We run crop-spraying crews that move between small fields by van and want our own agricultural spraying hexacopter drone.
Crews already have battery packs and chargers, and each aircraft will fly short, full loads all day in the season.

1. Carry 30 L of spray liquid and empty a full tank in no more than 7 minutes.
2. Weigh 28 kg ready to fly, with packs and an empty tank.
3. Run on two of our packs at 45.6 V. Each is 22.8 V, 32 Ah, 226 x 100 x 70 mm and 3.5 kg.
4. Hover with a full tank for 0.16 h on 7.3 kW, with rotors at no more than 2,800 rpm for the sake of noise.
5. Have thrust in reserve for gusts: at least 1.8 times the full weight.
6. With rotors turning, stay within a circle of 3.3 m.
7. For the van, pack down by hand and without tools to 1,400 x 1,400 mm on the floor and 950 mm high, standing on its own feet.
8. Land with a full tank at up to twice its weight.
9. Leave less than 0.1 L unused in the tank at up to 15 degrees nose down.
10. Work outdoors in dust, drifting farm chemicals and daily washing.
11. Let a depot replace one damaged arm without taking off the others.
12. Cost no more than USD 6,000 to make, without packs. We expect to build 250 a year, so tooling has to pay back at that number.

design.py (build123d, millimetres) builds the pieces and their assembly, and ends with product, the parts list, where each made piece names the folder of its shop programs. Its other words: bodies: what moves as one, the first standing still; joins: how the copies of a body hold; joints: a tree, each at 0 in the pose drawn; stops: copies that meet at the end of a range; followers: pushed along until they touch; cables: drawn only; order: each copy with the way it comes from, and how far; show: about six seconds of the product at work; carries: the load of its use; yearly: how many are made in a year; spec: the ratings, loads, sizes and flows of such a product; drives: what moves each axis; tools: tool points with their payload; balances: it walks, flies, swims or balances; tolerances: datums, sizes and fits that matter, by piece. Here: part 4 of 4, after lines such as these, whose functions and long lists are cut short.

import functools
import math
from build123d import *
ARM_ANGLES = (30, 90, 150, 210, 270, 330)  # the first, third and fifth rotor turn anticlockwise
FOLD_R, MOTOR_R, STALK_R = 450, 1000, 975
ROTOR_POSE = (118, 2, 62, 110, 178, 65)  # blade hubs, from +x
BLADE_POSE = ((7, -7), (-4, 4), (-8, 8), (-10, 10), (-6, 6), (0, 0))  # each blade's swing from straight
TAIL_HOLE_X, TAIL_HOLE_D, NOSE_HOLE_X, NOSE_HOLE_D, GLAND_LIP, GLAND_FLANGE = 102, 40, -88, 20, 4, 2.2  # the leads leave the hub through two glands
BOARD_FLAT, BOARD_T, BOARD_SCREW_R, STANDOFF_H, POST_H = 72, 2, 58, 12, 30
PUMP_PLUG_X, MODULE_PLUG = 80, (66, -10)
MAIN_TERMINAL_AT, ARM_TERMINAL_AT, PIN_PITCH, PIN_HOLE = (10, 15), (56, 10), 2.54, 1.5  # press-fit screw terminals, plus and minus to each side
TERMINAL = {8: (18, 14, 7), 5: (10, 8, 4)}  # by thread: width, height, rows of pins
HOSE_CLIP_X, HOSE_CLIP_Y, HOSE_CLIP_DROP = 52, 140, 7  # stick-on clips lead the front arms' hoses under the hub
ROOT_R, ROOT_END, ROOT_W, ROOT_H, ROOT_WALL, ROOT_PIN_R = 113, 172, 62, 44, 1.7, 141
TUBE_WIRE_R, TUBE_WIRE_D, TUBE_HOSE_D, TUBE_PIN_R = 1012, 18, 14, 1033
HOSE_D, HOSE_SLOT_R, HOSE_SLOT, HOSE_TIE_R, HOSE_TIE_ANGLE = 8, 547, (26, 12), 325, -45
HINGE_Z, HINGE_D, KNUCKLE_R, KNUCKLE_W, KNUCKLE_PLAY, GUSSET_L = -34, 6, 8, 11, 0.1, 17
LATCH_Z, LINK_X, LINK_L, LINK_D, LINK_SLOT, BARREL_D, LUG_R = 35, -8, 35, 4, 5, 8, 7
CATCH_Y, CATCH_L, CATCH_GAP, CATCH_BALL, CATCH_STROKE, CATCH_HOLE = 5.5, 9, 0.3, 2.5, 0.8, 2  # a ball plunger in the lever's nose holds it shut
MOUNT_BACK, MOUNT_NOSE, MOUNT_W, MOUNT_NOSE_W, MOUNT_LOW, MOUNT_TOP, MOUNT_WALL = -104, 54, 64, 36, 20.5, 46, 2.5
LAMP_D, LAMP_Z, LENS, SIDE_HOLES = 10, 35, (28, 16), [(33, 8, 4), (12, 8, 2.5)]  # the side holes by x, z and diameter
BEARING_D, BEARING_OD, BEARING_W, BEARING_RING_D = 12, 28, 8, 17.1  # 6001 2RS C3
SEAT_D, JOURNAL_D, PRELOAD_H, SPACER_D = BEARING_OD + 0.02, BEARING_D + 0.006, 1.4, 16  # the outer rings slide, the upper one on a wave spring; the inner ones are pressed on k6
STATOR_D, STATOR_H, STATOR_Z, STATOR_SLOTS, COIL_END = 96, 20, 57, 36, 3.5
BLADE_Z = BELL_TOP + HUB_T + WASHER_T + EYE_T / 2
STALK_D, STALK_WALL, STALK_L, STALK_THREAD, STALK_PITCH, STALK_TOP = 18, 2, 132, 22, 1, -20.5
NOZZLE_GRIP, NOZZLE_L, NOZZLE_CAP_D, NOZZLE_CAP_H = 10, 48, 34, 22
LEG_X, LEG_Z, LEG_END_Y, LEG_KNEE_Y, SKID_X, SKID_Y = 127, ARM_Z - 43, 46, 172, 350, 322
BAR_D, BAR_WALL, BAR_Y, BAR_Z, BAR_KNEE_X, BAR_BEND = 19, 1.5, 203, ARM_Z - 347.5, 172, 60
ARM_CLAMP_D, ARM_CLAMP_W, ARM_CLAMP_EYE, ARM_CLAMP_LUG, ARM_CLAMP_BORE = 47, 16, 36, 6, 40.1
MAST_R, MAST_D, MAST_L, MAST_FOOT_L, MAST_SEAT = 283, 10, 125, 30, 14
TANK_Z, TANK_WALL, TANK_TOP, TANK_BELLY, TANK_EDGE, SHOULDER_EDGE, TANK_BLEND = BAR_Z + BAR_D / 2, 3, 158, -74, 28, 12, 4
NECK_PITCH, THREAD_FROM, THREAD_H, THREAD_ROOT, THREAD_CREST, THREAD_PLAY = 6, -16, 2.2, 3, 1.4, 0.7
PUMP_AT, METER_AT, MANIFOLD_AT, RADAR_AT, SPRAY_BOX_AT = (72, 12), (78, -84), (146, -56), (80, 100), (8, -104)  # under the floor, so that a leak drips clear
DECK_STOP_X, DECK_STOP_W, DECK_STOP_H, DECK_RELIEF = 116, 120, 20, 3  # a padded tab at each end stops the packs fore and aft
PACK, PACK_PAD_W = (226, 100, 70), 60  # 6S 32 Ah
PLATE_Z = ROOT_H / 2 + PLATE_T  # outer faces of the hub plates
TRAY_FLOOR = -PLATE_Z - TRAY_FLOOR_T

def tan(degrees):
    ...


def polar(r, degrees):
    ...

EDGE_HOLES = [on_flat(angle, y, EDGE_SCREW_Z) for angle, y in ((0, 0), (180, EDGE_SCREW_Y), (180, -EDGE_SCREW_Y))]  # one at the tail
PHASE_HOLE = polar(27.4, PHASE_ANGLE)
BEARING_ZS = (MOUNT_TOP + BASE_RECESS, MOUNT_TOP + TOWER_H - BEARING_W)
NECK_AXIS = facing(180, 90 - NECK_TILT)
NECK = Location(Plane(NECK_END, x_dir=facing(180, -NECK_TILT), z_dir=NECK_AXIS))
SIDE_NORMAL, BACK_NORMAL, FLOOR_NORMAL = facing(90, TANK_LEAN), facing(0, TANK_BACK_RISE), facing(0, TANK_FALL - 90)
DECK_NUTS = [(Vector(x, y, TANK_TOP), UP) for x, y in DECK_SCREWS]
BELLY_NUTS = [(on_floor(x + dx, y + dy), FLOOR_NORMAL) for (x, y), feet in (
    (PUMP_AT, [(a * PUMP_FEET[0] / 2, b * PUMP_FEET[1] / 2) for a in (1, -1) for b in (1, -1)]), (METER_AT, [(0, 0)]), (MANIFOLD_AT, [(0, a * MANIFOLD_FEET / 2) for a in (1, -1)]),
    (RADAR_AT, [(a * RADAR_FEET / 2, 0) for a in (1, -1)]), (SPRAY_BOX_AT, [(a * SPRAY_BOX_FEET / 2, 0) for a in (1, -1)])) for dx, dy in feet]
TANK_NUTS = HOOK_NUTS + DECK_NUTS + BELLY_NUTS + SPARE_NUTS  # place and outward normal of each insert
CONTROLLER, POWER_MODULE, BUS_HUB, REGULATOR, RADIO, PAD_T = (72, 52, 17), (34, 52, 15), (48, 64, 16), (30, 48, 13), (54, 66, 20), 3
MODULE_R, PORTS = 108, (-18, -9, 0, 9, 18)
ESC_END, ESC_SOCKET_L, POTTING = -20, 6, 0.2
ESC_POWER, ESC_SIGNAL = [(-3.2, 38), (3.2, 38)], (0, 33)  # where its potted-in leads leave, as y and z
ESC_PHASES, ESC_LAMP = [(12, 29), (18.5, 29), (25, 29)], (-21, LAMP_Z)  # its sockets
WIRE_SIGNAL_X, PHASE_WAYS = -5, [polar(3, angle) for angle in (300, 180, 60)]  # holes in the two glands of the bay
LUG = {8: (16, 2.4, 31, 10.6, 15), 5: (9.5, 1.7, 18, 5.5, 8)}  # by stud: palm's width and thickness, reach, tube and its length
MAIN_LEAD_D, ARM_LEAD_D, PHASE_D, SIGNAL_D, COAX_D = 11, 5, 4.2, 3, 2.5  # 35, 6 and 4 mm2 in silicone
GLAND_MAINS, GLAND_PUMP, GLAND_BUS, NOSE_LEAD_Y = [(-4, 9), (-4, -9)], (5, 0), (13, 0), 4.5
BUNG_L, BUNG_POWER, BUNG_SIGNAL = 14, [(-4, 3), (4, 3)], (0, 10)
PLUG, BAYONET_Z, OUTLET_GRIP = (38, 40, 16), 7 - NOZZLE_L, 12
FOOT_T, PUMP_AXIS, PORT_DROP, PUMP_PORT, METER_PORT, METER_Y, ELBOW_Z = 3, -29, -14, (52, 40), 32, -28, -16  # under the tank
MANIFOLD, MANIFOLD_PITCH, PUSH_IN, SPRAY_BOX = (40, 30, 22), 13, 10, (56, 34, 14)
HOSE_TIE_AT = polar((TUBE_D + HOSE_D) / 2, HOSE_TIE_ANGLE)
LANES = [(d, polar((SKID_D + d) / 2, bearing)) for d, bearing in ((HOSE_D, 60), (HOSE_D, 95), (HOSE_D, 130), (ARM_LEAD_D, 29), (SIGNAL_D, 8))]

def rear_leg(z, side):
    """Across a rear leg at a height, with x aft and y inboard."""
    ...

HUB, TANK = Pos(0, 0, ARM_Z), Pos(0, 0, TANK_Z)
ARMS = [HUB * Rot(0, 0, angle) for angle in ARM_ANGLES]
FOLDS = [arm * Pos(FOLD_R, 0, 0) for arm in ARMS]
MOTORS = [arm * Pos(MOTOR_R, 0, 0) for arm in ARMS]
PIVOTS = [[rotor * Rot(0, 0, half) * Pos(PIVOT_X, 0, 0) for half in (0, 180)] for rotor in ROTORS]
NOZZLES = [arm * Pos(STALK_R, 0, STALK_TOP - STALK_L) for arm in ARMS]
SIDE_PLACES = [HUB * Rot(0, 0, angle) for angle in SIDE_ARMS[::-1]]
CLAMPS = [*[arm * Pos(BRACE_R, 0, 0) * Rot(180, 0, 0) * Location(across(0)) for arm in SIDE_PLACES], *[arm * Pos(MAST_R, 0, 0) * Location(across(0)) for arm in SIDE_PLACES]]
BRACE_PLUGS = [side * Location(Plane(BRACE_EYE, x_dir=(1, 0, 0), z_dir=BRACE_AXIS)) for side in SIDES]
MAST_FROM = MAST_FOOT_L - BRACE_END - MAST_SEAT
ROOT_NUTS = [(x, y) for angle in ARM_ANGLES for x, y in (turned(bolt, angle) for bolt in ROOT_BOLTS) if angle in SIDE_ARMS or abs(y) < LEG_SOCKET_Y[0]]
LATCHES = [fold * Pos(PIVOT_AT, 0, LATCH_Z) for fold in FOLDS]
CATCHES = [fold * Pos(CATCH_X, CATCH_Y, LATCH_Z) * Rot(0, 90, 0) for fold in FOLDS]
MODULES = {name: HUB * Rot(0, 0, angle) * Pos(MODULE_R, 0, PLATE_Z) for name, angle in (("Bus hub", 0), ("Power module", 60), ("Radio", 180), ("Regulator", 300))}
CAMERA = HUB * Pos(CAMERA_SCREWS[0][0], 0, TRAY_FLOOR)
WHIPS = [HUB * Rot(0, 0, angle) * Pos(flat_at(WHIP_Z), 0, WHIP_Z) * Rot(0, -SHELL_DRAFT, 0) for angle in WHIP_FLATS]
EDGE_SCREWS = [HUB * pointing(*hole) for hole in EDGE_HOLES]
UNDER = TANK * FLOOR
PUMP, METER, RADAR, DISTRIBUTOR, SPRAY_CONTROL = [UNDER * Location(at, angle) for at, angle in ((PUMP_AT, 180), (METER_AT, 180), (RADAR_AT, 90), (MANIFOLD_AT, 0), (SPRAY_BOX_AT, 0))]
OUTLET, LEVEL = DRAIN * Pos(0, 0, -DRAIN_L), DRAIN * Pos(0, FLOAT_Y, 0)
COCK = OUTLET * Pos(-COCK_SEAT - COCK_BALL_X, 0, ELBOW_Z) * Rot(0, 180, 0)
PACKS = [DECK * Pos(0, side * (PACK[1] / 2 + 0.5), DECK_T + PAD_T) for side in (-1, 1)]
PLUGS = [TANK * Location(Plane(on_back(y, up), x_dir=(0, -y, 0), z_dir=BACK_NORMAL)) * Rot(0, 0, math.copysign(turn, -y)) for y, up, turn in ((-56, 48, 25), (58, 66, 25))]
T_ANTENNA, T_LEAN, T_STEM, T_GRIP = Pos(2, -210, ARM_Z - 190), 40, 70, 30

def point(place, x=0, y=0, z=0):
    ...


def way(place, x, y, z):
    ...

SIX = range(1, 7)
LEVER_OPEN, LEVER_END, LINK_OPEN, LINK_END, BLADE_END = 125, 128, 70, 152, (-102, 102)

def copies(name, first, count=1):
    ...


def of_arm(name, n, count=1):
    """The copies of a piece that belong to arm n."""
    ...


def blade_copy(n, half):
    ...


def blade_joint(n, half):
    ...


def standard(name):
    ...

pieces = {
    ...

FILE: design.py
    # Every screw that has no locknut goes in with medium thread lock; the latch links, which are set, and those through the ASA shells with a nylon patch.
    **{name: standard(size) for size, names in {
        "ISO4762 M5x55": ["Root bolt"], "ISO4762 M5x20": ["Arm clamp bolt"], "ISO4762 M4x45": ["Latch link"], "ISO4762 M4x35": ["Hub screw"], "ISO4762 M4x20": ["Pinch screw"],
        "ISO4762 M4x16": ["Leg cap screw", "Clamp screw"], "ISO4762 M4x14": ["Motor screw"], "ISO4762 M3x8": ["Bell screw"], "ISO7380 M8x12": ["Main terminal screw"],
        "ISO7380 M5x16": ["Tank clamp screw"], "ISO7380 M5x12": ["Belly screw", "Tray screw"], "ISO7380 M5x8": ["Arm terminal screw"], "ISO7380 M3x6": ["Deck screw"],
        "ISO7380 M3x5": ["Stalk screw"], "ISO7380 M3x10": ["Canopy screw", "Floor screw", "Camera screw"], "ISO7089 M8": ["Main terminal washer"], "ISO7089 M6": ["Blade nut washer"],
        "ISO2338 4x14": ["Root pin"], "ISO2338 4x8": ["Mount pin"],
        "ISO7040 M6": ["Blade nut"], "ISO7040 M5": ["Root nut", "Hinge nut"], "ISO10511 M3": ["Floor nut"], "ISO4035 M6": ["Antenna nut"]}.items() for name in names},
}

bodies, joints, stops, drives, joins, followers = {"frame": ["Lower plate-1"], "pump rotor": ["Pump rotor-1"], "drain cock": ["Drain cock handle-1"], "antenna": ["T antenna-1"]}, [], [], [], [], []
STOWED = {}  # each rotor across its arm, its blades swung in along the tube
for n, fold, latch, catch, motor, pivots, swings in zip(SIX, FOLDS, LATCHES, CATCHES, MOTORS, PIVOTS, BLADE_POSE):
    bodies[f"arm {n}"] = [*[f"{name}-{n}" for name in ("Outer socket", "Arm tube", "Motor mount", "Motor clamp", "End cap", "Speed controller", "Position lamp", "Motor base",
                                                      "Wire gland", "Phase gland", "Bay gasket", "Stator", "Bearing outer ring", "Bearing spring", "Mount pin", "Hose grommet",
                                                      "Nozzle stalk", "Stalk collar", "Stalk screw", "Nozzle body", "Nozzle cap")],
                          f"Bearing outer ring-{n + 6}", *of_arm("Outer rivet", n, 2), *of_arm("Clamp screw", n, 4), *of_arm("Motor screw", n, 4)]
    bodies[f"link {n}"] = [f"Latch link-{n}", f"Latch barrel-{n}", f"Latch spring stack-{n}"]
    bodies[f"trunnion {n}"] = [f"Latch trunnion-{n}"]
    bodies[f"lever {n}"] = [f"Latch lever-{n}", f"Catch plunger-{n}"]
    bodies[f"catch {n}"] = [f"Catch ball-{n}"]
    bodies[f"rotor {n}"] = [*[f"{name}-{n}" for name in ("Motor shaft", "Shaft circlip", "Bearing spacer", "Magnet ring", "Motor bell", "Blade hub", "Blade hub plate", "Bearing inner ring")],
                            f"Bearing inner ring-{n + 6}", *of_arm("Hub screw", n, 4), *of_arm("Friction washer", n + 6, 2),
                            *[copy for name in ("Bell screw", "Blade bolt", "Blade nut washer", "Blade nut", "Blade disc spring", "Friction washer") for copy in of_arm(name, n, 2)]]
    STOWED[n] = {f"rotor {n}": (ARM_ANGLES[n - 1] + 90 - ROTOR_POSE[n - 1]) % 360, blade_joint(n, 0): 90 - swings[0], blade_joint(n, 1): -90 - swings[1]}
    joints += [
        {"name": f"fold {n}", "type": "hinge", "on": "frame", "moves": f"arm {n}", "at": point(fold, z=HINGE_Z), "axis": way(fold, 0, 1, 0), "range": [0, 90],
         "after": {f"lever {n}": LEVER_OPEN, f"link {n}": LINK_OPEN, **STOWED[n]}, "holds_by": [f"Latch lever-{n}", f"Outer socket-{n}"]},
        # Open, link and trunnion swing free; shut, the disc springs hold the cams under the hook, and the catch holds the lever past centre.
        {"name": f"link {n}", "type": "hinge", "on": "frame", "moves": f"link {n}", "at": point(fold, LINK_X, 0, LATCH_Z), "axis": way(fold, 0, -1, 0), "range": [0, LINK_END],
         "after": {f"lever {n}": LEVER_OPEN}, "holds_by": "hand"},
        {"name": f"swivel {n}", "type": "hinge", "on": f"link {n}", "moves": f"trunnion {n}", "at": point(latch), "axis": way(fold, 1, 0, 0),
         "after": {f"lever {n}": LEVER_OPEN, f"link {n}": LINK_OPEN}, "holds_by": "hand"},
        {"name": f"lever {n}", "type": "hinge", "on": f"trunnion {n}", "moves": f"lever {n}", "at": point(latch), "axis": way(fold, 0, 1, 0), "range": [0, LEVER_END],
         "holds_by": [f"Catch ball-{n}", f"Inner socket-{n}"]},
        {"name": f"catch {n}", "type": "slide", "on": f"lever {n}", "moves": f"catch {n}", "at": point(catch), "axis": way(catch, 0, 0, -1), "range": [0, CATCH_STROKE]},
        {"name": f"rotor {n}", "type": "hinge", "on": f"arm {n}", "moves": f"rotor {n}", "at": point(motor, z=STATOR_Z), "axis": [0, 0, 1]}]
    for half, (pivot, swing) in enumerate(zip(pivots, swings)):
        name = blade_joint(n, half)
        bodies[name] = [blade_copy(n, half)]
        joints.append({"name": name, "type": "hinge", "on": f"rotor {n}", "moves": name, "at": point(pivot, z=BLADE_Z), "axis": [0, 0, 1],
                       "range": [end - swing for end in BLADE_END], "holds_by": [of_arm("Friction washer", n + 6, 2)[half], blade_copy(n, half)]})
    followers.append({"joint": f"catch {n}", "between": [f"Catch ball-{n}", f"Inner socket-{n}"], "toward": -1})
    stops += [{"joint": f"fold {n}", "at": at, "between": [f"Outer socket-{n}", f"Inner socket-{n}"]} for at in (0, 90)]
    stops.append({"joint": f"lever {n}", "at": 0, "between": [f"Latch lever-{n}", f"Outer socket-{n}"]})
    # At 0.095 N m/A, 50 A lifts 11.3 kg at 2750 rpm and 95 A lifts 22 kg at 3750 rpm; the top speed is reached only lightly loaded.
    drives.append({"joint": f"rotor {n}", "by": [f"Stator-{n}", f"Magnet ring-{n}"], "rated": 4.8, "peak": 9, "speed": 4200 * 6})
    joins += [[f"{a}-{n}", f"{b}-{n}", how] for a, b, how in (  # the controller's glue is its potting
        ("Root block", "Inner tube", "glue"), ("Root pin", "Root block", "press"), ("Harness bung", "Inner tube", "press"), ("Arm fairing", "Inner tube", "glue"),
        ("Arm collar", "Arm fairing", "press"), ("Hose tie", "Inner tube", "tie"), ("Inner socket", "Inner tube", "glue"), ("Outer socket", "Arm tube", "glue"),
        ("Hose grommet", "Arm tube", "snap"), ("Mount pin", "Motor mount", "press"), ("Bearing outer ring", "Motor base", "glue"),
        ("Motor clamp", "Arm tube", "clamp"), ("End cap", "Arm tube", "glue"), ("Speed controller", "Motor mount", "glue"), ("Position lamp", "Motor mount", "glue"),
        ("Wire gland", "Motor mount", "press"), ("Phase gland", "Motor base", "snap"), ("Stator", "Motor base", "glue"), ("Magnet ring", "Motor bell", "glue"))]
    joins += [[rivet, f"{side} socket-{n}", "glue"] for side in ("Inner", "Outer") for rivet in of_arm(f"{side} rivet", n, 2)]
    joins += [[f"Bearing inner ring-{k}", f"Motor shaft-{n}", "press"] for k in (n, n + 6)]
joints.append({"name": "pump", "type": "hinge", "on": "frame", "moves": "pump rotor", "at": point(PUMP, z=PUMP_AXIS), "axis": way(PUMP, 1, 0, 0)})
joints.append({"name": "drain", "type": "hinge", "on": "frame", "moves": "drain cock", "at": point(COCK), "axis": way(COCK, 0, 0, 1), "range": [0, 90],
               "holds_by": ["Drain cock-1", "Drain cock handle-1"]})
joints.append({"name": "antenna", "type": "hinge", "on": "frame", "moves": "antenna", "at": point(T_ANTENNA * Rot(0, T_LEAN, 0), z=T_STEM), "axis": [0, 1, 0], "slack": True})  # it dangles on its lead, and has no pin
drives.append({"joint": "pump", "by": ["Pump body-1", "Pump rotor-1"], "rated": 0.2, "peak": 0.4, "speed": 3000 * 6})
for k, n in ((1, 5), (2, 2)):
    # Skid, cross bar and brace are bent soft, TIG-welded in a jig, then aged and coated as one.
    joins += [[f"Cross bar-{k}", f"Skid-{k}", "weld"], [f"Brace-{k}", f"Cross bar-{k}", "weld"], [f"Brace plug-{k}", f"Brace-{k}", "glue"],
              *[[f"Arm clamp-{c}", f"Inner tube-{n}", "clamp"] for c in (k, k + 2)], *[[cap, f"Skid-{k}", "clamp"] for cap in of_arm("Leg cap", k, 2)],
              *[[tie, f"Skid-{k}", "tie"] for tie in of_arm("Leg tie", k, 2)], *[[clip, "Lower shell-1", "glue"] for clip in of_arm("Hose clip", k, 2)],
              [f"Mast-{k}", f"Mast foot-{k}", "glue"], [f"Satellite antenna-{k}", f"Mast-{k}", "glue"], [f"Terminal boot-{k}", f"Main terminal-{k}", "press"],
              *[[f"{pad}-{k}", "Battery tray-1", "glue"] for pad in ("Battery pad", "Stop pad")], *[[f"Battery pack-{k}", pad, "rests"] for pad in copies("Battery pad", 1, 2)],
              *[[f"Battery strap-{k}", other, "tie"] for other in ("Battery tray-1", "Battery pack-1", "Battery pack-2")]]
joins += [*[[name, "Tank-1", "press"] for name in copies("Tank insert", 1, len(TANK_NUTS))], *[[name, "Lower shell-1", "crimp"] for name in copies("Shell rivet nut", 1, len(EDGE_HOLES))],
          *[[name, "Distribution board-1", "press"] for name in (*copies("Main terminal", 1, 2), *copies("Arm terminal", 1, 12))],
          *[[name, "Distribution board-1", "glue"] for name in copies("Arm fuse", 1, 6)],  # their glue is solder
          *[[f"Arm boot-{k}", f"Arm terminal-{k}", "press"] for k in range(1, 13)],
          *[[name, "Lower plate-1", "snap"] for name in ("Tail gland-1", "Nose gland-1")],
          ["Drain boss-1", "Tank-1", "weld"], ["Level switch-1", "Tank-1", "press"], ["Flight controller-1", "Controller pad-1", "glue"], ["Controller pad-1", "Controller deck-1", "glue"],
          *[[f"{name}-1", "Upper plate-1", "glue"] for name in MODULES]]  # the modules stand on foam tape


def put(names, direction=(0, 0, 1), travel=60, place=None):
    return {"put": [names] if isinstance(names, str) else list(names), "from": way(place, *direction) if place else list(direction), "travel": travel}


def group(name, first, *steps):
    return {"group": name, "steps": [{"put": [first] if isinstance(first, str) else first}, *steps]}


OUT, IN, BELOW = (1, 0, 0), (-1, 0, 0), (0, 0, -1)
order = [{"put": ["Lower plate-1"]}, put(["Tail gland-1", "Nose gland-1"], travel=20),
         group("lower shell", "Lower shell-1", *[put(name, (0, 0, 1), 20, place) for name, place in zip(copies("Shell rivet nut", 1, len(EDGE_HOLES)), EDGE_SCREWS)]), put("@lower shell", BELOW),
         put([*copies("Floor nut", 1, 4), *copies("Standoff", 1, 4)]), put(copies("Floor washer", 1, 8), BELOW), put(copies("Floor screw", 1, 8), BELOW),
         put(["Camera-1", *copies("Hose clip", 1, 4)], BELOW), put(copies("Camera screw", 1, 2))]


def rivets(name, n, arm):
    return [put(copy, (0, side, 0), 20, arm) for copy, side in zip(of_arm(name, n, 2), (1, -1))]


# Each arm is built and wired whole on the bench. The controller's leads, which are potted in, go through its gland and into the tube as the drive is set on it,
# and on through the fold; the bung is laid round them, and their lugs are crimped on. Phases and lamp are plugged in while the motor is still off its mount.
for n, arm, latch in zip(SIX, ARMS, LATCHES):
    rings = [put(f"Arm clamp-{k + more}", OUT, 200, arm) for k, side_arm in ((1, 5), (2, 2)) if side_arm == n for more in (2, 0)]
    order += [
        group(f"bell {n}", f"Motor bell-{n}", put(f"Magnet ring-{n}", BELOW)),
        # Each bearing is pressed on by its inner ring, while its outer ring slides into the base.
        group(f"shaft {n}", f"Motor shaft-{n}", put([f"Bearing outer ring-{n + 6}", f"Bearing inner ring-{n + 6}"], BELOW), put(f"Bearing spacer-{n}", BELOW)),
        group(f"motor {n}", f"Motor base-{n}", put(f"Phase gland-{n}"), put(f"Stator-{n}"), put(f"Bearing spring-{n}"), put(f"@shaft {n}"),
              put([f"Bearing outer ring-{n}", f"Bearing inner ring-{n}"], BELOW), put(f"Shaft circlip-{n}", BELOW, 20), put(f"@bell {n}"), put(of_arm("Bell screw", n, 2))),
        group(f"drive {n}", f"Motor mount-{n}", put(f"Mount pin-{n}", BELOW), put(f"Speed controller-{n}"), put(f"Wire gland-{n}"), put(f"Position lamp-{n}", OUT, 20, arm),
              put(f"Bay gasket-{n}"), put(f"@motor {n}"), put(of_arm("Motor screw", n, 4), BELOW)),
        group(f"stalk {n}", f"Nozzle stalk-{n}", put(f"Stalk collar-{n}", travel=25)),
        group(f"outer arm {n}", f"Arm tube-{n}", put(f"Outer socket-{n}", IN, 70, arm), *rivets("Outer rivet", n, arm), put(f"Hose grommet-{n}", BELOW, 20), put(f"@drive {n}"),
              put(f"Motor clamp-{n}", BELOW), put(of_arm("Clamp screw", n, 4), BELOW), put(f"End cap-{n}", OUT, 40, arm), put(f"@stalk {n}", BELOW, 20),
              put([f"Nozzle body-{n}", f"Nozzle cap-{n}"], BELOW, 30), put(f"Stalk screw-{n}", OUT, 20, arm)),
        group(f"whole arm {n}", f"Inner tube-{n}", put(f"Root block-{n}", IN, 80, arm), put(f"Root pin-{n}", (0, 1, 0), 20, arm),
              put(f"Arm fairing-{n}", OUT, 290, arm), put(f"Arm collar-{n}", OUT, 260, arm), *rings, put(f"Inner socket-{n}", OUT, 70, arm), *rivets("Inner rivet", n, arm),
              put(f"@outer arm {n}", OUT, 40, arm), put(f"Hinge pin-{n}", (0, 1, 0), 40, arm), put(f"Hinge nut-{n}", (0, -1, 0), 20, arm),
              {**put(f"Latch lever-{n}", travel=30), "turn": {"at": point(latch), "axis": way(latch, 0, 1, 0), "angle": LEVER_OPEN}},
              put([f"Latch barrel-{n}", f"Latch trunnion-{n}"], (0, 1, 0), 30, arm), put(f"Latch spring stack-{n}", OUT, 20, arm), put(f"Latch link-{n}", OUT, 60, arm),
              put([f"Catch plunger-{n}", f"Catch ball-{n}"], IN, 15, arm), put(f"Harness bung-{n}", IN, 20, arm)),
        put(f"@whole arm {n}", travel=100)]
order += [group("board", "Distribution board-1", put(copies("Arm fuse", 1, 6), travel=20), put([*copies("Main terminal", 1, 2), *copies("Arm terminal", 1, 12)], travel=20)), put("@board"), put(copies("Deck post", 1, 4)),
          put([*copies("Main lug", 1, 2), *copies("Arm lug", 1, 12)]), put(copies("Main terminal washer", 1, 2)),
          put([*copies("Main terminal screw", 1, 2), *copies("Arm terminal screw", 1, 12)]), put([*copies("Terminal boot", 1, 2), *copies("Arm boot", 1, 12)]),
          put("Upper plate-1"), put([*copies("Leg socket left", 1, 2), *copies("Leg socket right", 1, 2), *copies("Root nut", 1, len(ROOT_NUTS))], BELOW), put(copies("Root bolt", 1, 24), travel=70),
          put("Controller deck-1"), put(copies("Deck screw", 1, 4))]  # for service, the board turns 30 degrees and lifts out through the hatch
for k, side in ((1, -1), (2, 1)):
    order += [group(f"skid {k}", f"Cross bar-{k}", put(f"Skid-{k}", (0, side * 0.25, 0.97), 60), put(f"Brace-{k}", (0, side, 0), 30),
                    put(f"Brace plug-{k}", (0, 0, 1), 25, BRACE_PLUGS[k - 1])), put(f"@skid {k}", BELOW)]
order += [put(copies("Leg cap", 1, 4), BELOW, 30), put(copies("Leg cap screw", 1, 16), BELOW, 30)]
order += [put(f"Pinch screw-{k}", (0, 1, 0), 30, clamp) for k, clamp in enumerate(CLAMPS, 1)]
for k in (1, 2):
    order += [group(f"mast {k}", f"Mast foot-{k}", put(f"Mast-{k}"), put(f"Satellite antenna-{k}")), put(f"@mast {k}")]
order += [put(f"Arm clamp bolt-{k}", OUT, 30, clamp) for k, clamp in enumerate(CLAMPS, 1)]
order += [group("tank", "Tank-1", *[put(f"Tank insert-{k}", normal, 25) for k, (_, normal) in enumerate(TANK_NUTS, 1)], put("Drain boss-1", FLOOR_NORMAL, 20),
                put(["Outlet filter-1", "Level switch-1", "Flow meter-1", "Spray manifold-1", "Spray controller-1", "Terrain radar-1"], FLOOR_NORMAL),
                put(["Drain cock-1", "Drain cock handle-1"], OUT, 20, COCK), put(["Pump body-1", "Pump rotor-1"], FLOOR_NORMAL),
                *[put(copies(name, 1, len(BELLY_NUTS)), FLOOR_NORMAL, 30) for name in ("Belly washer", "Belly screw")], put("Battery tray-1"),
                *[put(copies(name, 1, len(DECK_NUTS))) for name in ("Tray washer", "Tray screw")], put([*copies("Battery pad", 1, 2), *copies("Stop pad", 1, 2)]),
                {**put("Fill cap-1", NECK_AXIS, 24), "lead": NECK_PITCH, "at": point(TANK * NECK)}),
          {"put": ["@tank"], "path": [[0, 0, 4], [760, 0, 0]]}, put(copies("Tank clamp", 1, 4), BELOW), put(copies("Tank clamp screw", 1, 4), BELOW, 30),
          {"put": [*copies("Leg tie", 1, 4), *copies("Hose tie", 1, 6)], "in_place": "tied"}]
# Each propeller is stacked on its two bolts and balanced as a unit.
order += [group(f"propeller {n}", f"Blade hub-{n}", put(of_arm("Blade bolt", n, 2), BELOW), put(of_arm("Friction washer", n, 2)), put([blade_copy(n, half) for half in (0, 1)]),
                put(of_arm("Friction washer", n + 6, 2)), put(of_arm("Blade disc spring", n, 2)), put(f"Blade hub plate-{n}"), put(of_arm("Blade nut washer", n, 2)),
                put(of_arm("Blade nut", n, 2))) for n in SIX]
order += [put(["Controller pad-1", *[f"{name}-1" for name in MODULES]]), put("Flight controller-1"), put("T antenna-1", (0, -1, 0), 30),
          group("canopy", "Canopy-1", *[step for k, place in enumerate(WHIPS, 1) for step in (put(f"Whip antenna-{k}", OUT, 20, place), put(f"Antenna nut-{k}", IN, 20, place))]),
          put("@canopy", travel=120), *[put(f"Canopy {name}-{k}", (0, 0, 1), 20, place) for k, place in enumerate(EDGE_SCREWS, 1) for name in ("washer", "screw")],
          *[put(f"@propeller {n}") for n in SIX], put(copies("Hub screw", 1, 24)),
          *[{"put": [name], "path": [[0, 0, DECK_STOP_H - 2], [330, 0, 0]]} for name in copies("Battery pack", 1, 2)], {"put": copies("Battery strap", 1, 2), "in_place": "threaded"},
          put(copies("Battery plug", 1, 2), BACK_NORMAL, 30)]

def lead(d, finish, *path):
    """A cable or hose through corner points, each corner rounded. A name in the path is the body that the points after it lie on."""
    body, marks = "frame", []
    for item in path:
        if isinstance(item, str):
            body = item
        else:
            marks.append((body, Vector(*item)))
    ways = [(b - a).normalized() for (_, a), (_, b) in zip(marks, marks[1:])]
    through = [[*marks[0], ways[0]]]
    for (body, at), before, after in zip(marks[1:], ways, ways[1:]):
        back = 3.1 * d * tan(before.get_angle(after) / 2)
        for spot, heading in ((at - before * back, before), (at + after * back, after)):
            if (spot - through[-1][1]).dot(heading) > 1:
                through.append([body, spot, heading])
    through.append([*marks[-1], ways[-1]])
    return {"d": d, "finish": finish, "through": [[body, [round(v, 2) for v in at], [round(v, 4) for v in heading]] for body, at, heading in through]}


def on(place, *points):
    return [point(place, *p) for p in points]


def in_lane(lane, side, *heights):
    """Along a rear leg; heights are over the cross bar."""
    return [point(rear_leg(BAR_Z + z, side), *LANES[lane][1]) for z in heights]


def from_the_tank(n):
    """Arm n's hose, in one length: from the manifold, under the tank's shoulder, up a rear leg, and across to its arm."""
    side, aft = (1 if n <= 3 else -1), round(math.cos(math.radians(ARM_ANGLES[n - 1])))
    lane, x = {1: (0, MANIFOLD_PITCH), -1: (1, 0), 0: (2, -MANIFOLD_PITCH)}[aft]
    clips = [(end * (HOSE_CLIP_X + 20), side * HOSE_CLIP_Y, TRAY_FLOOR - HOSE_CLIP_DROP) for end in (1, -1)]
    return [point(DISTRIBUTOR, x, side * (MANIFOLD[1] / 2 - 9), PORT_DROP), point(UNDER, MANIFOLD_AT[0] + x, side * (140 - x / 2), PORT_DROP),
            point(TANK, 213 + 0.7 * x, side * (197 - 0.2 * x), -16), *in_lane(lane, side, 42, 256), *on(HUB, *[*clips, (-LEG_X, side * 128, -74)] * (aft < 0))]


def in_gland(hole, z):
    return (TAIL_HOLE_X + hole[0], hole[1], z)


def from_socket(y, z):
    """Out of one of the speed controller's sockets."""
    return [(MOTOR_R + ESC_END - ESC_SOCKET_L, y, z), (MOTOR_R + ESC_END + 8, y, z)]


def into_bay(x, y, z):
    """Up through the wire gland, and into the speed controller's potting."""
    return [(TUBE_WIRE_R + x, y, z), (MOTOR_R + ESC_END, y, z)]


def slack(r, phase):
    """Three loose turns in the outer tube, which give the 40 to 70 mm that the fold draws out."""
    return [(SLACK_FROM + quarter * SLACK_PITCH / 4, *polar(r, phase + 90 * quarter)) for quarter in range(13)]


# Rails and what hangs on them:
#   45.6 V, 180 A in hover, 210 A at rated torque, 540 A for seconds at peak: two 6S packs in series, through two 300 A anti-spark plugs (the isolator)
#   and 35 mm2 leads to the M8 terminals of the distribution board. As on all such aircraft there is no main fuse, which would stop every rotor.
#     Six speed controllers, 30 A in hover and 90 A for seconds each: two 6 mm2 wires, potted in, run inside the arm to two booted M5 terminals on the board, the plus one behind a 100 A fuse;
#     three 4 mm2 phase wires, with bullet plugs, come from each stator into the sealed bay.
#     Pump, 2 A: a fused plug on the board, and a lead down the rear leg. Power module and regulator: a fused plug each. These fuses are ceramic, and break 10 kA.
#   5 V, 3 A from the power module: flight controller, which takes its heading from the line between both satellite antennas and sends each speed controller its signal.
#   12 V, 5 A from the regulator: radio (with its fan, three antennas and the camera), and the bus hub, with one CAN lead down the rear leg to the spray controller
#     and on to the radar. The spray controller gives the pump its PWM, counts the meter's pulses and reads the level switch. The pump stands still until
#     the flight controller commands it, and stops when disarmed or when the tank is empty.
#   5 V, 0.1 A from the spray controller: flow meter and level switch.
#   12 V, 0.1 A from each speed controller: its position lamp. There is no stop button: the motors are disarmed by radio.
# Liquid: sump, filter, 12 mm hose, pump, flow meter and manifold, all under the tank; three 8 mm hoses up each rear leg, each under its inner arm and past the hinge,
#   on inside the outer tube, stalk, drip valve, tip. None of it enters the hub, and no joint lies over the packs.
RED, DARK, HOSE = "red rubber", "black rubber", "#d8d8c8 plastic"
SLACK_FROM, SLACK_PITCH = 610, 100
SIGNAL_Z, PORT_Z, BOARD_TOP = 18, PLATE_Z + PAD_T + CONTROLLER[2] / 2, STANDOFF_H + BOARD_T - ROOT_H / 2
LUG_Z = {d: BOARD_TOP + TERMINAL[d][1] + LUG[d][3] / 2 for d in LUG}
cables = []
for n, arm, port in zip(SIX, ARMS, ((1, 9), (1, 18), (-1, 18), (-1, -9), (-1, -18), (1, -18))):
    outer, (end, y) = f"arm {n}", port
    for side, colour, hole, (way_y, way_z) in zip((-1, 1), (RED, DARK), BUNG_POWER, ESC_POWER):
        x, lug = ARM_TERMINAL_AT[0] + LUG[5][2], (side * ARM_TERMINAL_AT[1], LUG_Z[5])
        cables.append(lead(ARM_LEAD_D, colour, *on(arm, (x, *lug), (x + 10, *lug), (104, *hole), (150, *hole), (330, side * 2.5, 4), (400, side * 2.5, 4)), outer,
                           *on(arm, (520, side * 2.5, 4), (570, side * 2.5, 4), *slack(13, 90 - 90 * side), (940, side * 8, 3), (975, side * 8, 3), (992, way_y, 1), (TUBE_WIRE_R, way_y, 1),
                               *into_bay(0, way_y, way_z))))
    cables.append(lead(SIGNAL_D, DARK, *on(HUB, (end * (CONTROLLER[0] / 2 - 3), y, PORT_Z), (end * 48, y, PORT_Z), (end * 60, y, SIGNAL_Z)),
                       *on(arm, (94, 0, SIGNAL_Z), (106, *BUNG_SIGNAL), (150, *BUNG_SIGNAL), (330, 0, 8), (400, 0, 8)), outer,
                       *on(arm, (520, 0, 8), (570, 0, 8), *slack(15, 90), (975, 0, 12), (TUBE_WIRE_R + WIRE_SIGNAL_X, 0, 7), *into_bay(WIRE_SIGNAL_X, *ESC_SIGNAL))))
    # Corrugated conduit, taped to the three leads: it shields them in the open fold and pushes them back into the outer tube as the fold shuts.
    cables.append(lead(13, "black plastic", *on(arm, (330, 0, 5), (400, 0, 5)), outer, *on(arm, (520, 0, 5), (570, 0, 5))))
    cables.append(lead(HOSE_D, HOSE, *from_the_tank(n), *on(arm, (262, 14, -44), (HOSE_TIE_R - 15, *HOSE_TIE_AT), (HOSE_TIE_R + 15, *HOSE_TIE_AT), (365, 22, HINGE_Z), (415, 22, HINGE_Z)), outer,
                       *on(arm, (488, 22, HINGE_Z), (HOSE_SLOT_R - 21, 0, -37), (HOSE_SLOT_R + 10, 0, -11), (SLACK_FROM, 0, 0), (935, 0, 3), (STALK_R, 0, 3), (STALK_R, 0, STALK_TOP - STALK_L - 6))))
    for (y, z), phase in zip(ESC_PHASES, PHASE_WAYS):
        x, to_y = (a + b for a, b in zip(PHASE_HOLE, phase))
        cables.append(lead(PHASE_D, DARK, outer, *on(arm, *from_socket(y, z), (MOTOR_R + x, to_y, z), (MOTOR_R + x, to_y, STATOR_Z + STATOR_H - 3))))
    cables.append(lead(2, DARK, outer, *on(arm, *from_socket(*ESC_LAMP), (1020, *ESC_LAMP), (1036, 0, LAMP_Z), (MOTOR_R + MOUNT_NOSE - 6, 0, LAMP_Z))))
x, y, z = PLUG[0] / 2, PLUG[1] / 4, PLUG[2] / 2
for side, plug_place, pack_place, hole in zip((-1, 1), PLUGS, PACKS, GLAND_MAINS[::-1]):
    cables.append(lead(MAIN_LEAD_D, DARK, *on(HUB, (MAIN_TERMINAL_AT[0] + LUG[8][2], side * MAIN_TERMINAL_AT[1], LUG_Z[8]), in_gland(hole, LUG_Z[8]), in_gland(hole, -64), (178, hole[1], -88)),
                       *on(plug_place, (x + 36, -side * y, z + 4), (x, -side * y, z))))
    for pin, out, wide, lane in ((-y, 24, 44, 12), (y, 38, 65, 30)):
        cables.append(lead(MAIN_LEAD_D, "#d0d0d4 rubber", *on(plug_place, (-x, side * pin, z), (-x - out, side * pin, z + 2), (-x - wide, -side * 52, z + 16)),
                           *on(pack_place, (150, side * (lane + 32), 52), (PACK[0] / 2, side * lane, 52))))
cables.append(lead(MAIN_LEAD_D, DARK, *on(PLUGS[0], (x, -y, z), (x + 18, -y, z)), *on(PLUGS[1], (x + 18, y, z), (x, y, z))))
for name, size, angle in (("Power module", POWER_MODULE, 60), ("Regulator", REGULATOR, 300)):
    cables.append(lead(3, RED, *on(HUB * Rot(0, 0, angle), (*MODULE_PLUG, BOARD_TOP + 10), (*MODULE_PLUG, PLATE_Z + size[2] / 2), (MODULE_R - size[0] / 2 + 3, -10, PLATE_Z + size[2] / 2))))
cables += [
    lead(3, DARK, *on(MODULES["Power module"], (-14, 10, 7.5), (-40, 10, 11)), *on(HUB, (18, 44, PORT_Z), (18, 23, PORT_Z))),
    lead(3, DARK, *on(HUB, (33, 0, PORT_Z), (50, 0, PORT_Z), (70, 0, 32), (87, 0, 32))),
    lead(3, DARK, *on(HUB, (-33, 0, PORT_Z), (-50, 0, PORT_Z), (-68, 0, 34), (-84, 0, 34))),
    lead(3, RED, *on(MODULES["Regulator"], (0, 21, 6.5), (0, 48, 10)), *on(MODULES["Bus hub"], (-8, -46, 8), (-8, -29, 8))),
    lead(3, RED, *on(MODULES["Regulator"], (0, -21, 6.5), (0, -42, 10)), *on(HUB, (-20, -88, 34), (-93, -60, 34)), *on(MODULES["Radio"], (-15, RADIO[1] / 2 - 3, 10))),
    lead(SIGNAL_D, DARK, *on(CAMERA, (13, NOSE_LEAD_Y, -12)), *on(HUB, *[(NOSE_HOLE_X, NOSE_LEAD_Y, z) for z in (TRAY_FLOOR - 12, 11)], (-66, 8, 11), (-66, 8, 34), (-84, 8, 34))),
    lead(COAX_D, DARK, *on(HUB, (-84, -8, 34), (-68, -8, 34), (-68, -8, 11), *[(NOSE_HOLE_X, -NOSE_LEAD_Y, z) for z in (11, -76)], (88, -130, -76)), point(T_ANTENNA * Rot(0, T_LEAN, 0), z=T_STEM + 50),
         "antenna", point(T_ANTENNA * Rot(0, T_LEAN, 0), z=T_STEM - T_GRIP))]
for side, whip_place, arm in zip((1, -1), WHIPS, SIDE_PLACES[::-1]):
    cables.append(lead(2, DARK, *on(whip_place, (-8, 0, 0), (-20, 0, 0), (-20, 0, 20)), *on(HUB, (-108, side * 60, 36), (-108, side * (RADIO[1] / 2 - 3), 34))))
    cables.append(lead(3, DARK, *on(arm, (MAST_R - 13, 0, ARM_CLAMP_EYE + MAST_FROM + MAST_L - 6), (MAST_R - 7, 0, 140), (MAST_R - 7, 0, 70), (MAST_R - 14, 0, 48), (MAST_R - 14, 0, 24.6),
                                    (189, 0, 24.6), (176, 0, 28), (100, 0, 28), (60, 0, PORT_Z), (23, 0, PORT_Z))))
LOOP = [point(rear_leg(BAR_Z + z, -1), x, y) for z, x, y in ((118, 11, 6), (64, 17, 6), (64, 17, -30), (104, 25, -30), (104, 25, 10), (30, 22, 10))]  # the pump lead's spare length
cables += [
    lead(12, HOSE, *on(OUTLET, (0, 18, ELBOW_Z), (0, 92, ELBOW_Z)), *on(PUMP, (PUMP_PORT[0], -80, PORT_DROP), (PUMP_PORT[0], PUSH_IN - PUMP_PORT[1], PORT_DROP))),
    lead(HOSE_D, HOSE, point(PUMP, PUMP_PORT[0], PUMP_PORT[1] - PUSH_IN, PORT_DROP), point(UNDER, PUMP_AT[0] - PUMP_PORT[0], MANIFOLD_AT[1], PORT_DROP),
         point(METER, METER_PORT - PUSH_IN, METER_Y, PORT_DROP)),
    lead(HOSE_D, HOSE, point(METER, PUSH_IN - METER_PORT, METER_Y, PORT_DROP), point(DISTRIBUTOR, 2 - MANIFOLD[0] / 2, 0, PORT_DROP)),
    lead(ARM_LEAD_D, DARK, *on(HUB, (PUMP_PLUG_X, 0, BOARD_TOP + 3), in_gland(GLAND_PUMP, BOARD_TOP + 3), in_gland(GLAND_PUMP, -84), (178, -128, -96)), *in_lane(3, -1, 222), *LOOP,
         point(TANK, 232, -196, -22), *on(UNDER, (174, -112, PUMP_AXIS), (102, -100, PUMP_AXIS)), point(PUMP, -30, 24, PUMP_AXIS)),
    lead(SIGNAL_D, DARK, *on(HUB, (87, -9, 32), (78, -9, 32), (58, -9, 46), (58, -9, 19.5), in_gland(GLAND_BUS, 19.5), in_gland(GLAND_BUS, -90), (198, -128, -96)), *in_lane(4, -1, 222, 36),
         point(TANK, 230, -204, -28), *on(UNDER, (174, -122, -26), (110, -116, -24)), *on(SPRAY_CONTROL, (56, -11, -9), (SPRAY_BOX[0] / 2, -11, -9)))]
y = SPRAY_BOX[1] / 2
cables += [lead(SIGNAL_D, DARK, *on(SPRAY_CONTROL, *start), *end) for start, end in (
    ([(12, y, -7), (12, y + 10, -7), (34, y + 22, PUMP_AXIS)], on(PUMP, (22, 48, PUMP_AXIS), (22, 24, PUMP_AXIS))),
    ([(22, y, -5), (22, y + 10, -5)], on(METER, (26, METER_Y + 21, -5), (14, METER_Y + 11.3, -5))),
    ([(-12, y, -6)], [point(UNDER, SPRAY_BOX_AT[0] - 12, RADAR_AT[1] + 18, -6), point(RADAR, 18, 36, -6)]),
    ([(-SPRAY_BOX[0] / 2, 11, -10), (-54, 11, -10)], on(LEVEL, (0, -32, -22), (0, 0, -22), (0, 0, -10))))]

SPUN = {f"rotor {n}": STOWED[n][f"rotor {n}"] + (1 if n % 2 else -1) * 2160 for n in SIX}
product = {
    "name": "Agricultural spraying hexacopter drone, 30 L",
    "yearly": 250,
    "balances": True,
    "pieces": pieces, "bodies": bodies, "joins": joins, "joints": joints, "stops": stops, "drives": drives, "followers": followers, "order": order, "cables": cables,
    "tools": [{"on": "Tank-1", "at": point(TANK, z=TANK_BELLY), "payload_kg": 30}],
    "tolerances": {"Motor base": {"features": [{"at": [SEAT_D / 2, 0, z - MOUNT_TOP + BEARING_W / 2], "size": "JS7"} for z in BEARING_ZS]},
                   "Motor shaft": {"features": [{"at": [JOURNAL_D / 2, 0, BEARING_ZS[1]], "size": "js6"}]}},
    "carries": [{"on": ["Tank-1"], "newtons": 300}],
    "spec": {"grams": 28000, "volts": 45.6, "watts": 7300, "run_hours": 0.16, "use": "outdoor", "rpm": 2800,
             "flows": [{"of": "water", "bar": 0.03, "in": point(TANK * NECK, z=-10), "out": point(OUTLET, 0, 14, ELBOW_Z), "bore": 5},
                       {"of": "water", "bar": 3, "in": point(NOZZLES[0], z=-10), "out": point(NOZZLES[0], z=-NOZZLE_L - 4), "bore": 1}]},
    "show": [{"move": {blade_joint(n, half): -BLADE_POSE[n - 1][half] for n in SIX for half in (0, 1)}, "seconds": 0.4},
             {"move": {**SPUN, "pump": 2880}, "seconds": 3.6, "steady": True},
             {"move": {**{name: at for n in SIX for name, at in STOWED[n].items() if name not in SPUN}, **{f"lever {n}": LEVER_OPEN for n in SIX}}, "seconds": 0.9},
             {"move": {f"link {n}": LINK_OPEN for n in SIX}, "seconds": 0.3},
             {"move": {f"fold {n}": 90 for n in SIX}, "seconds": 1.4}],
}
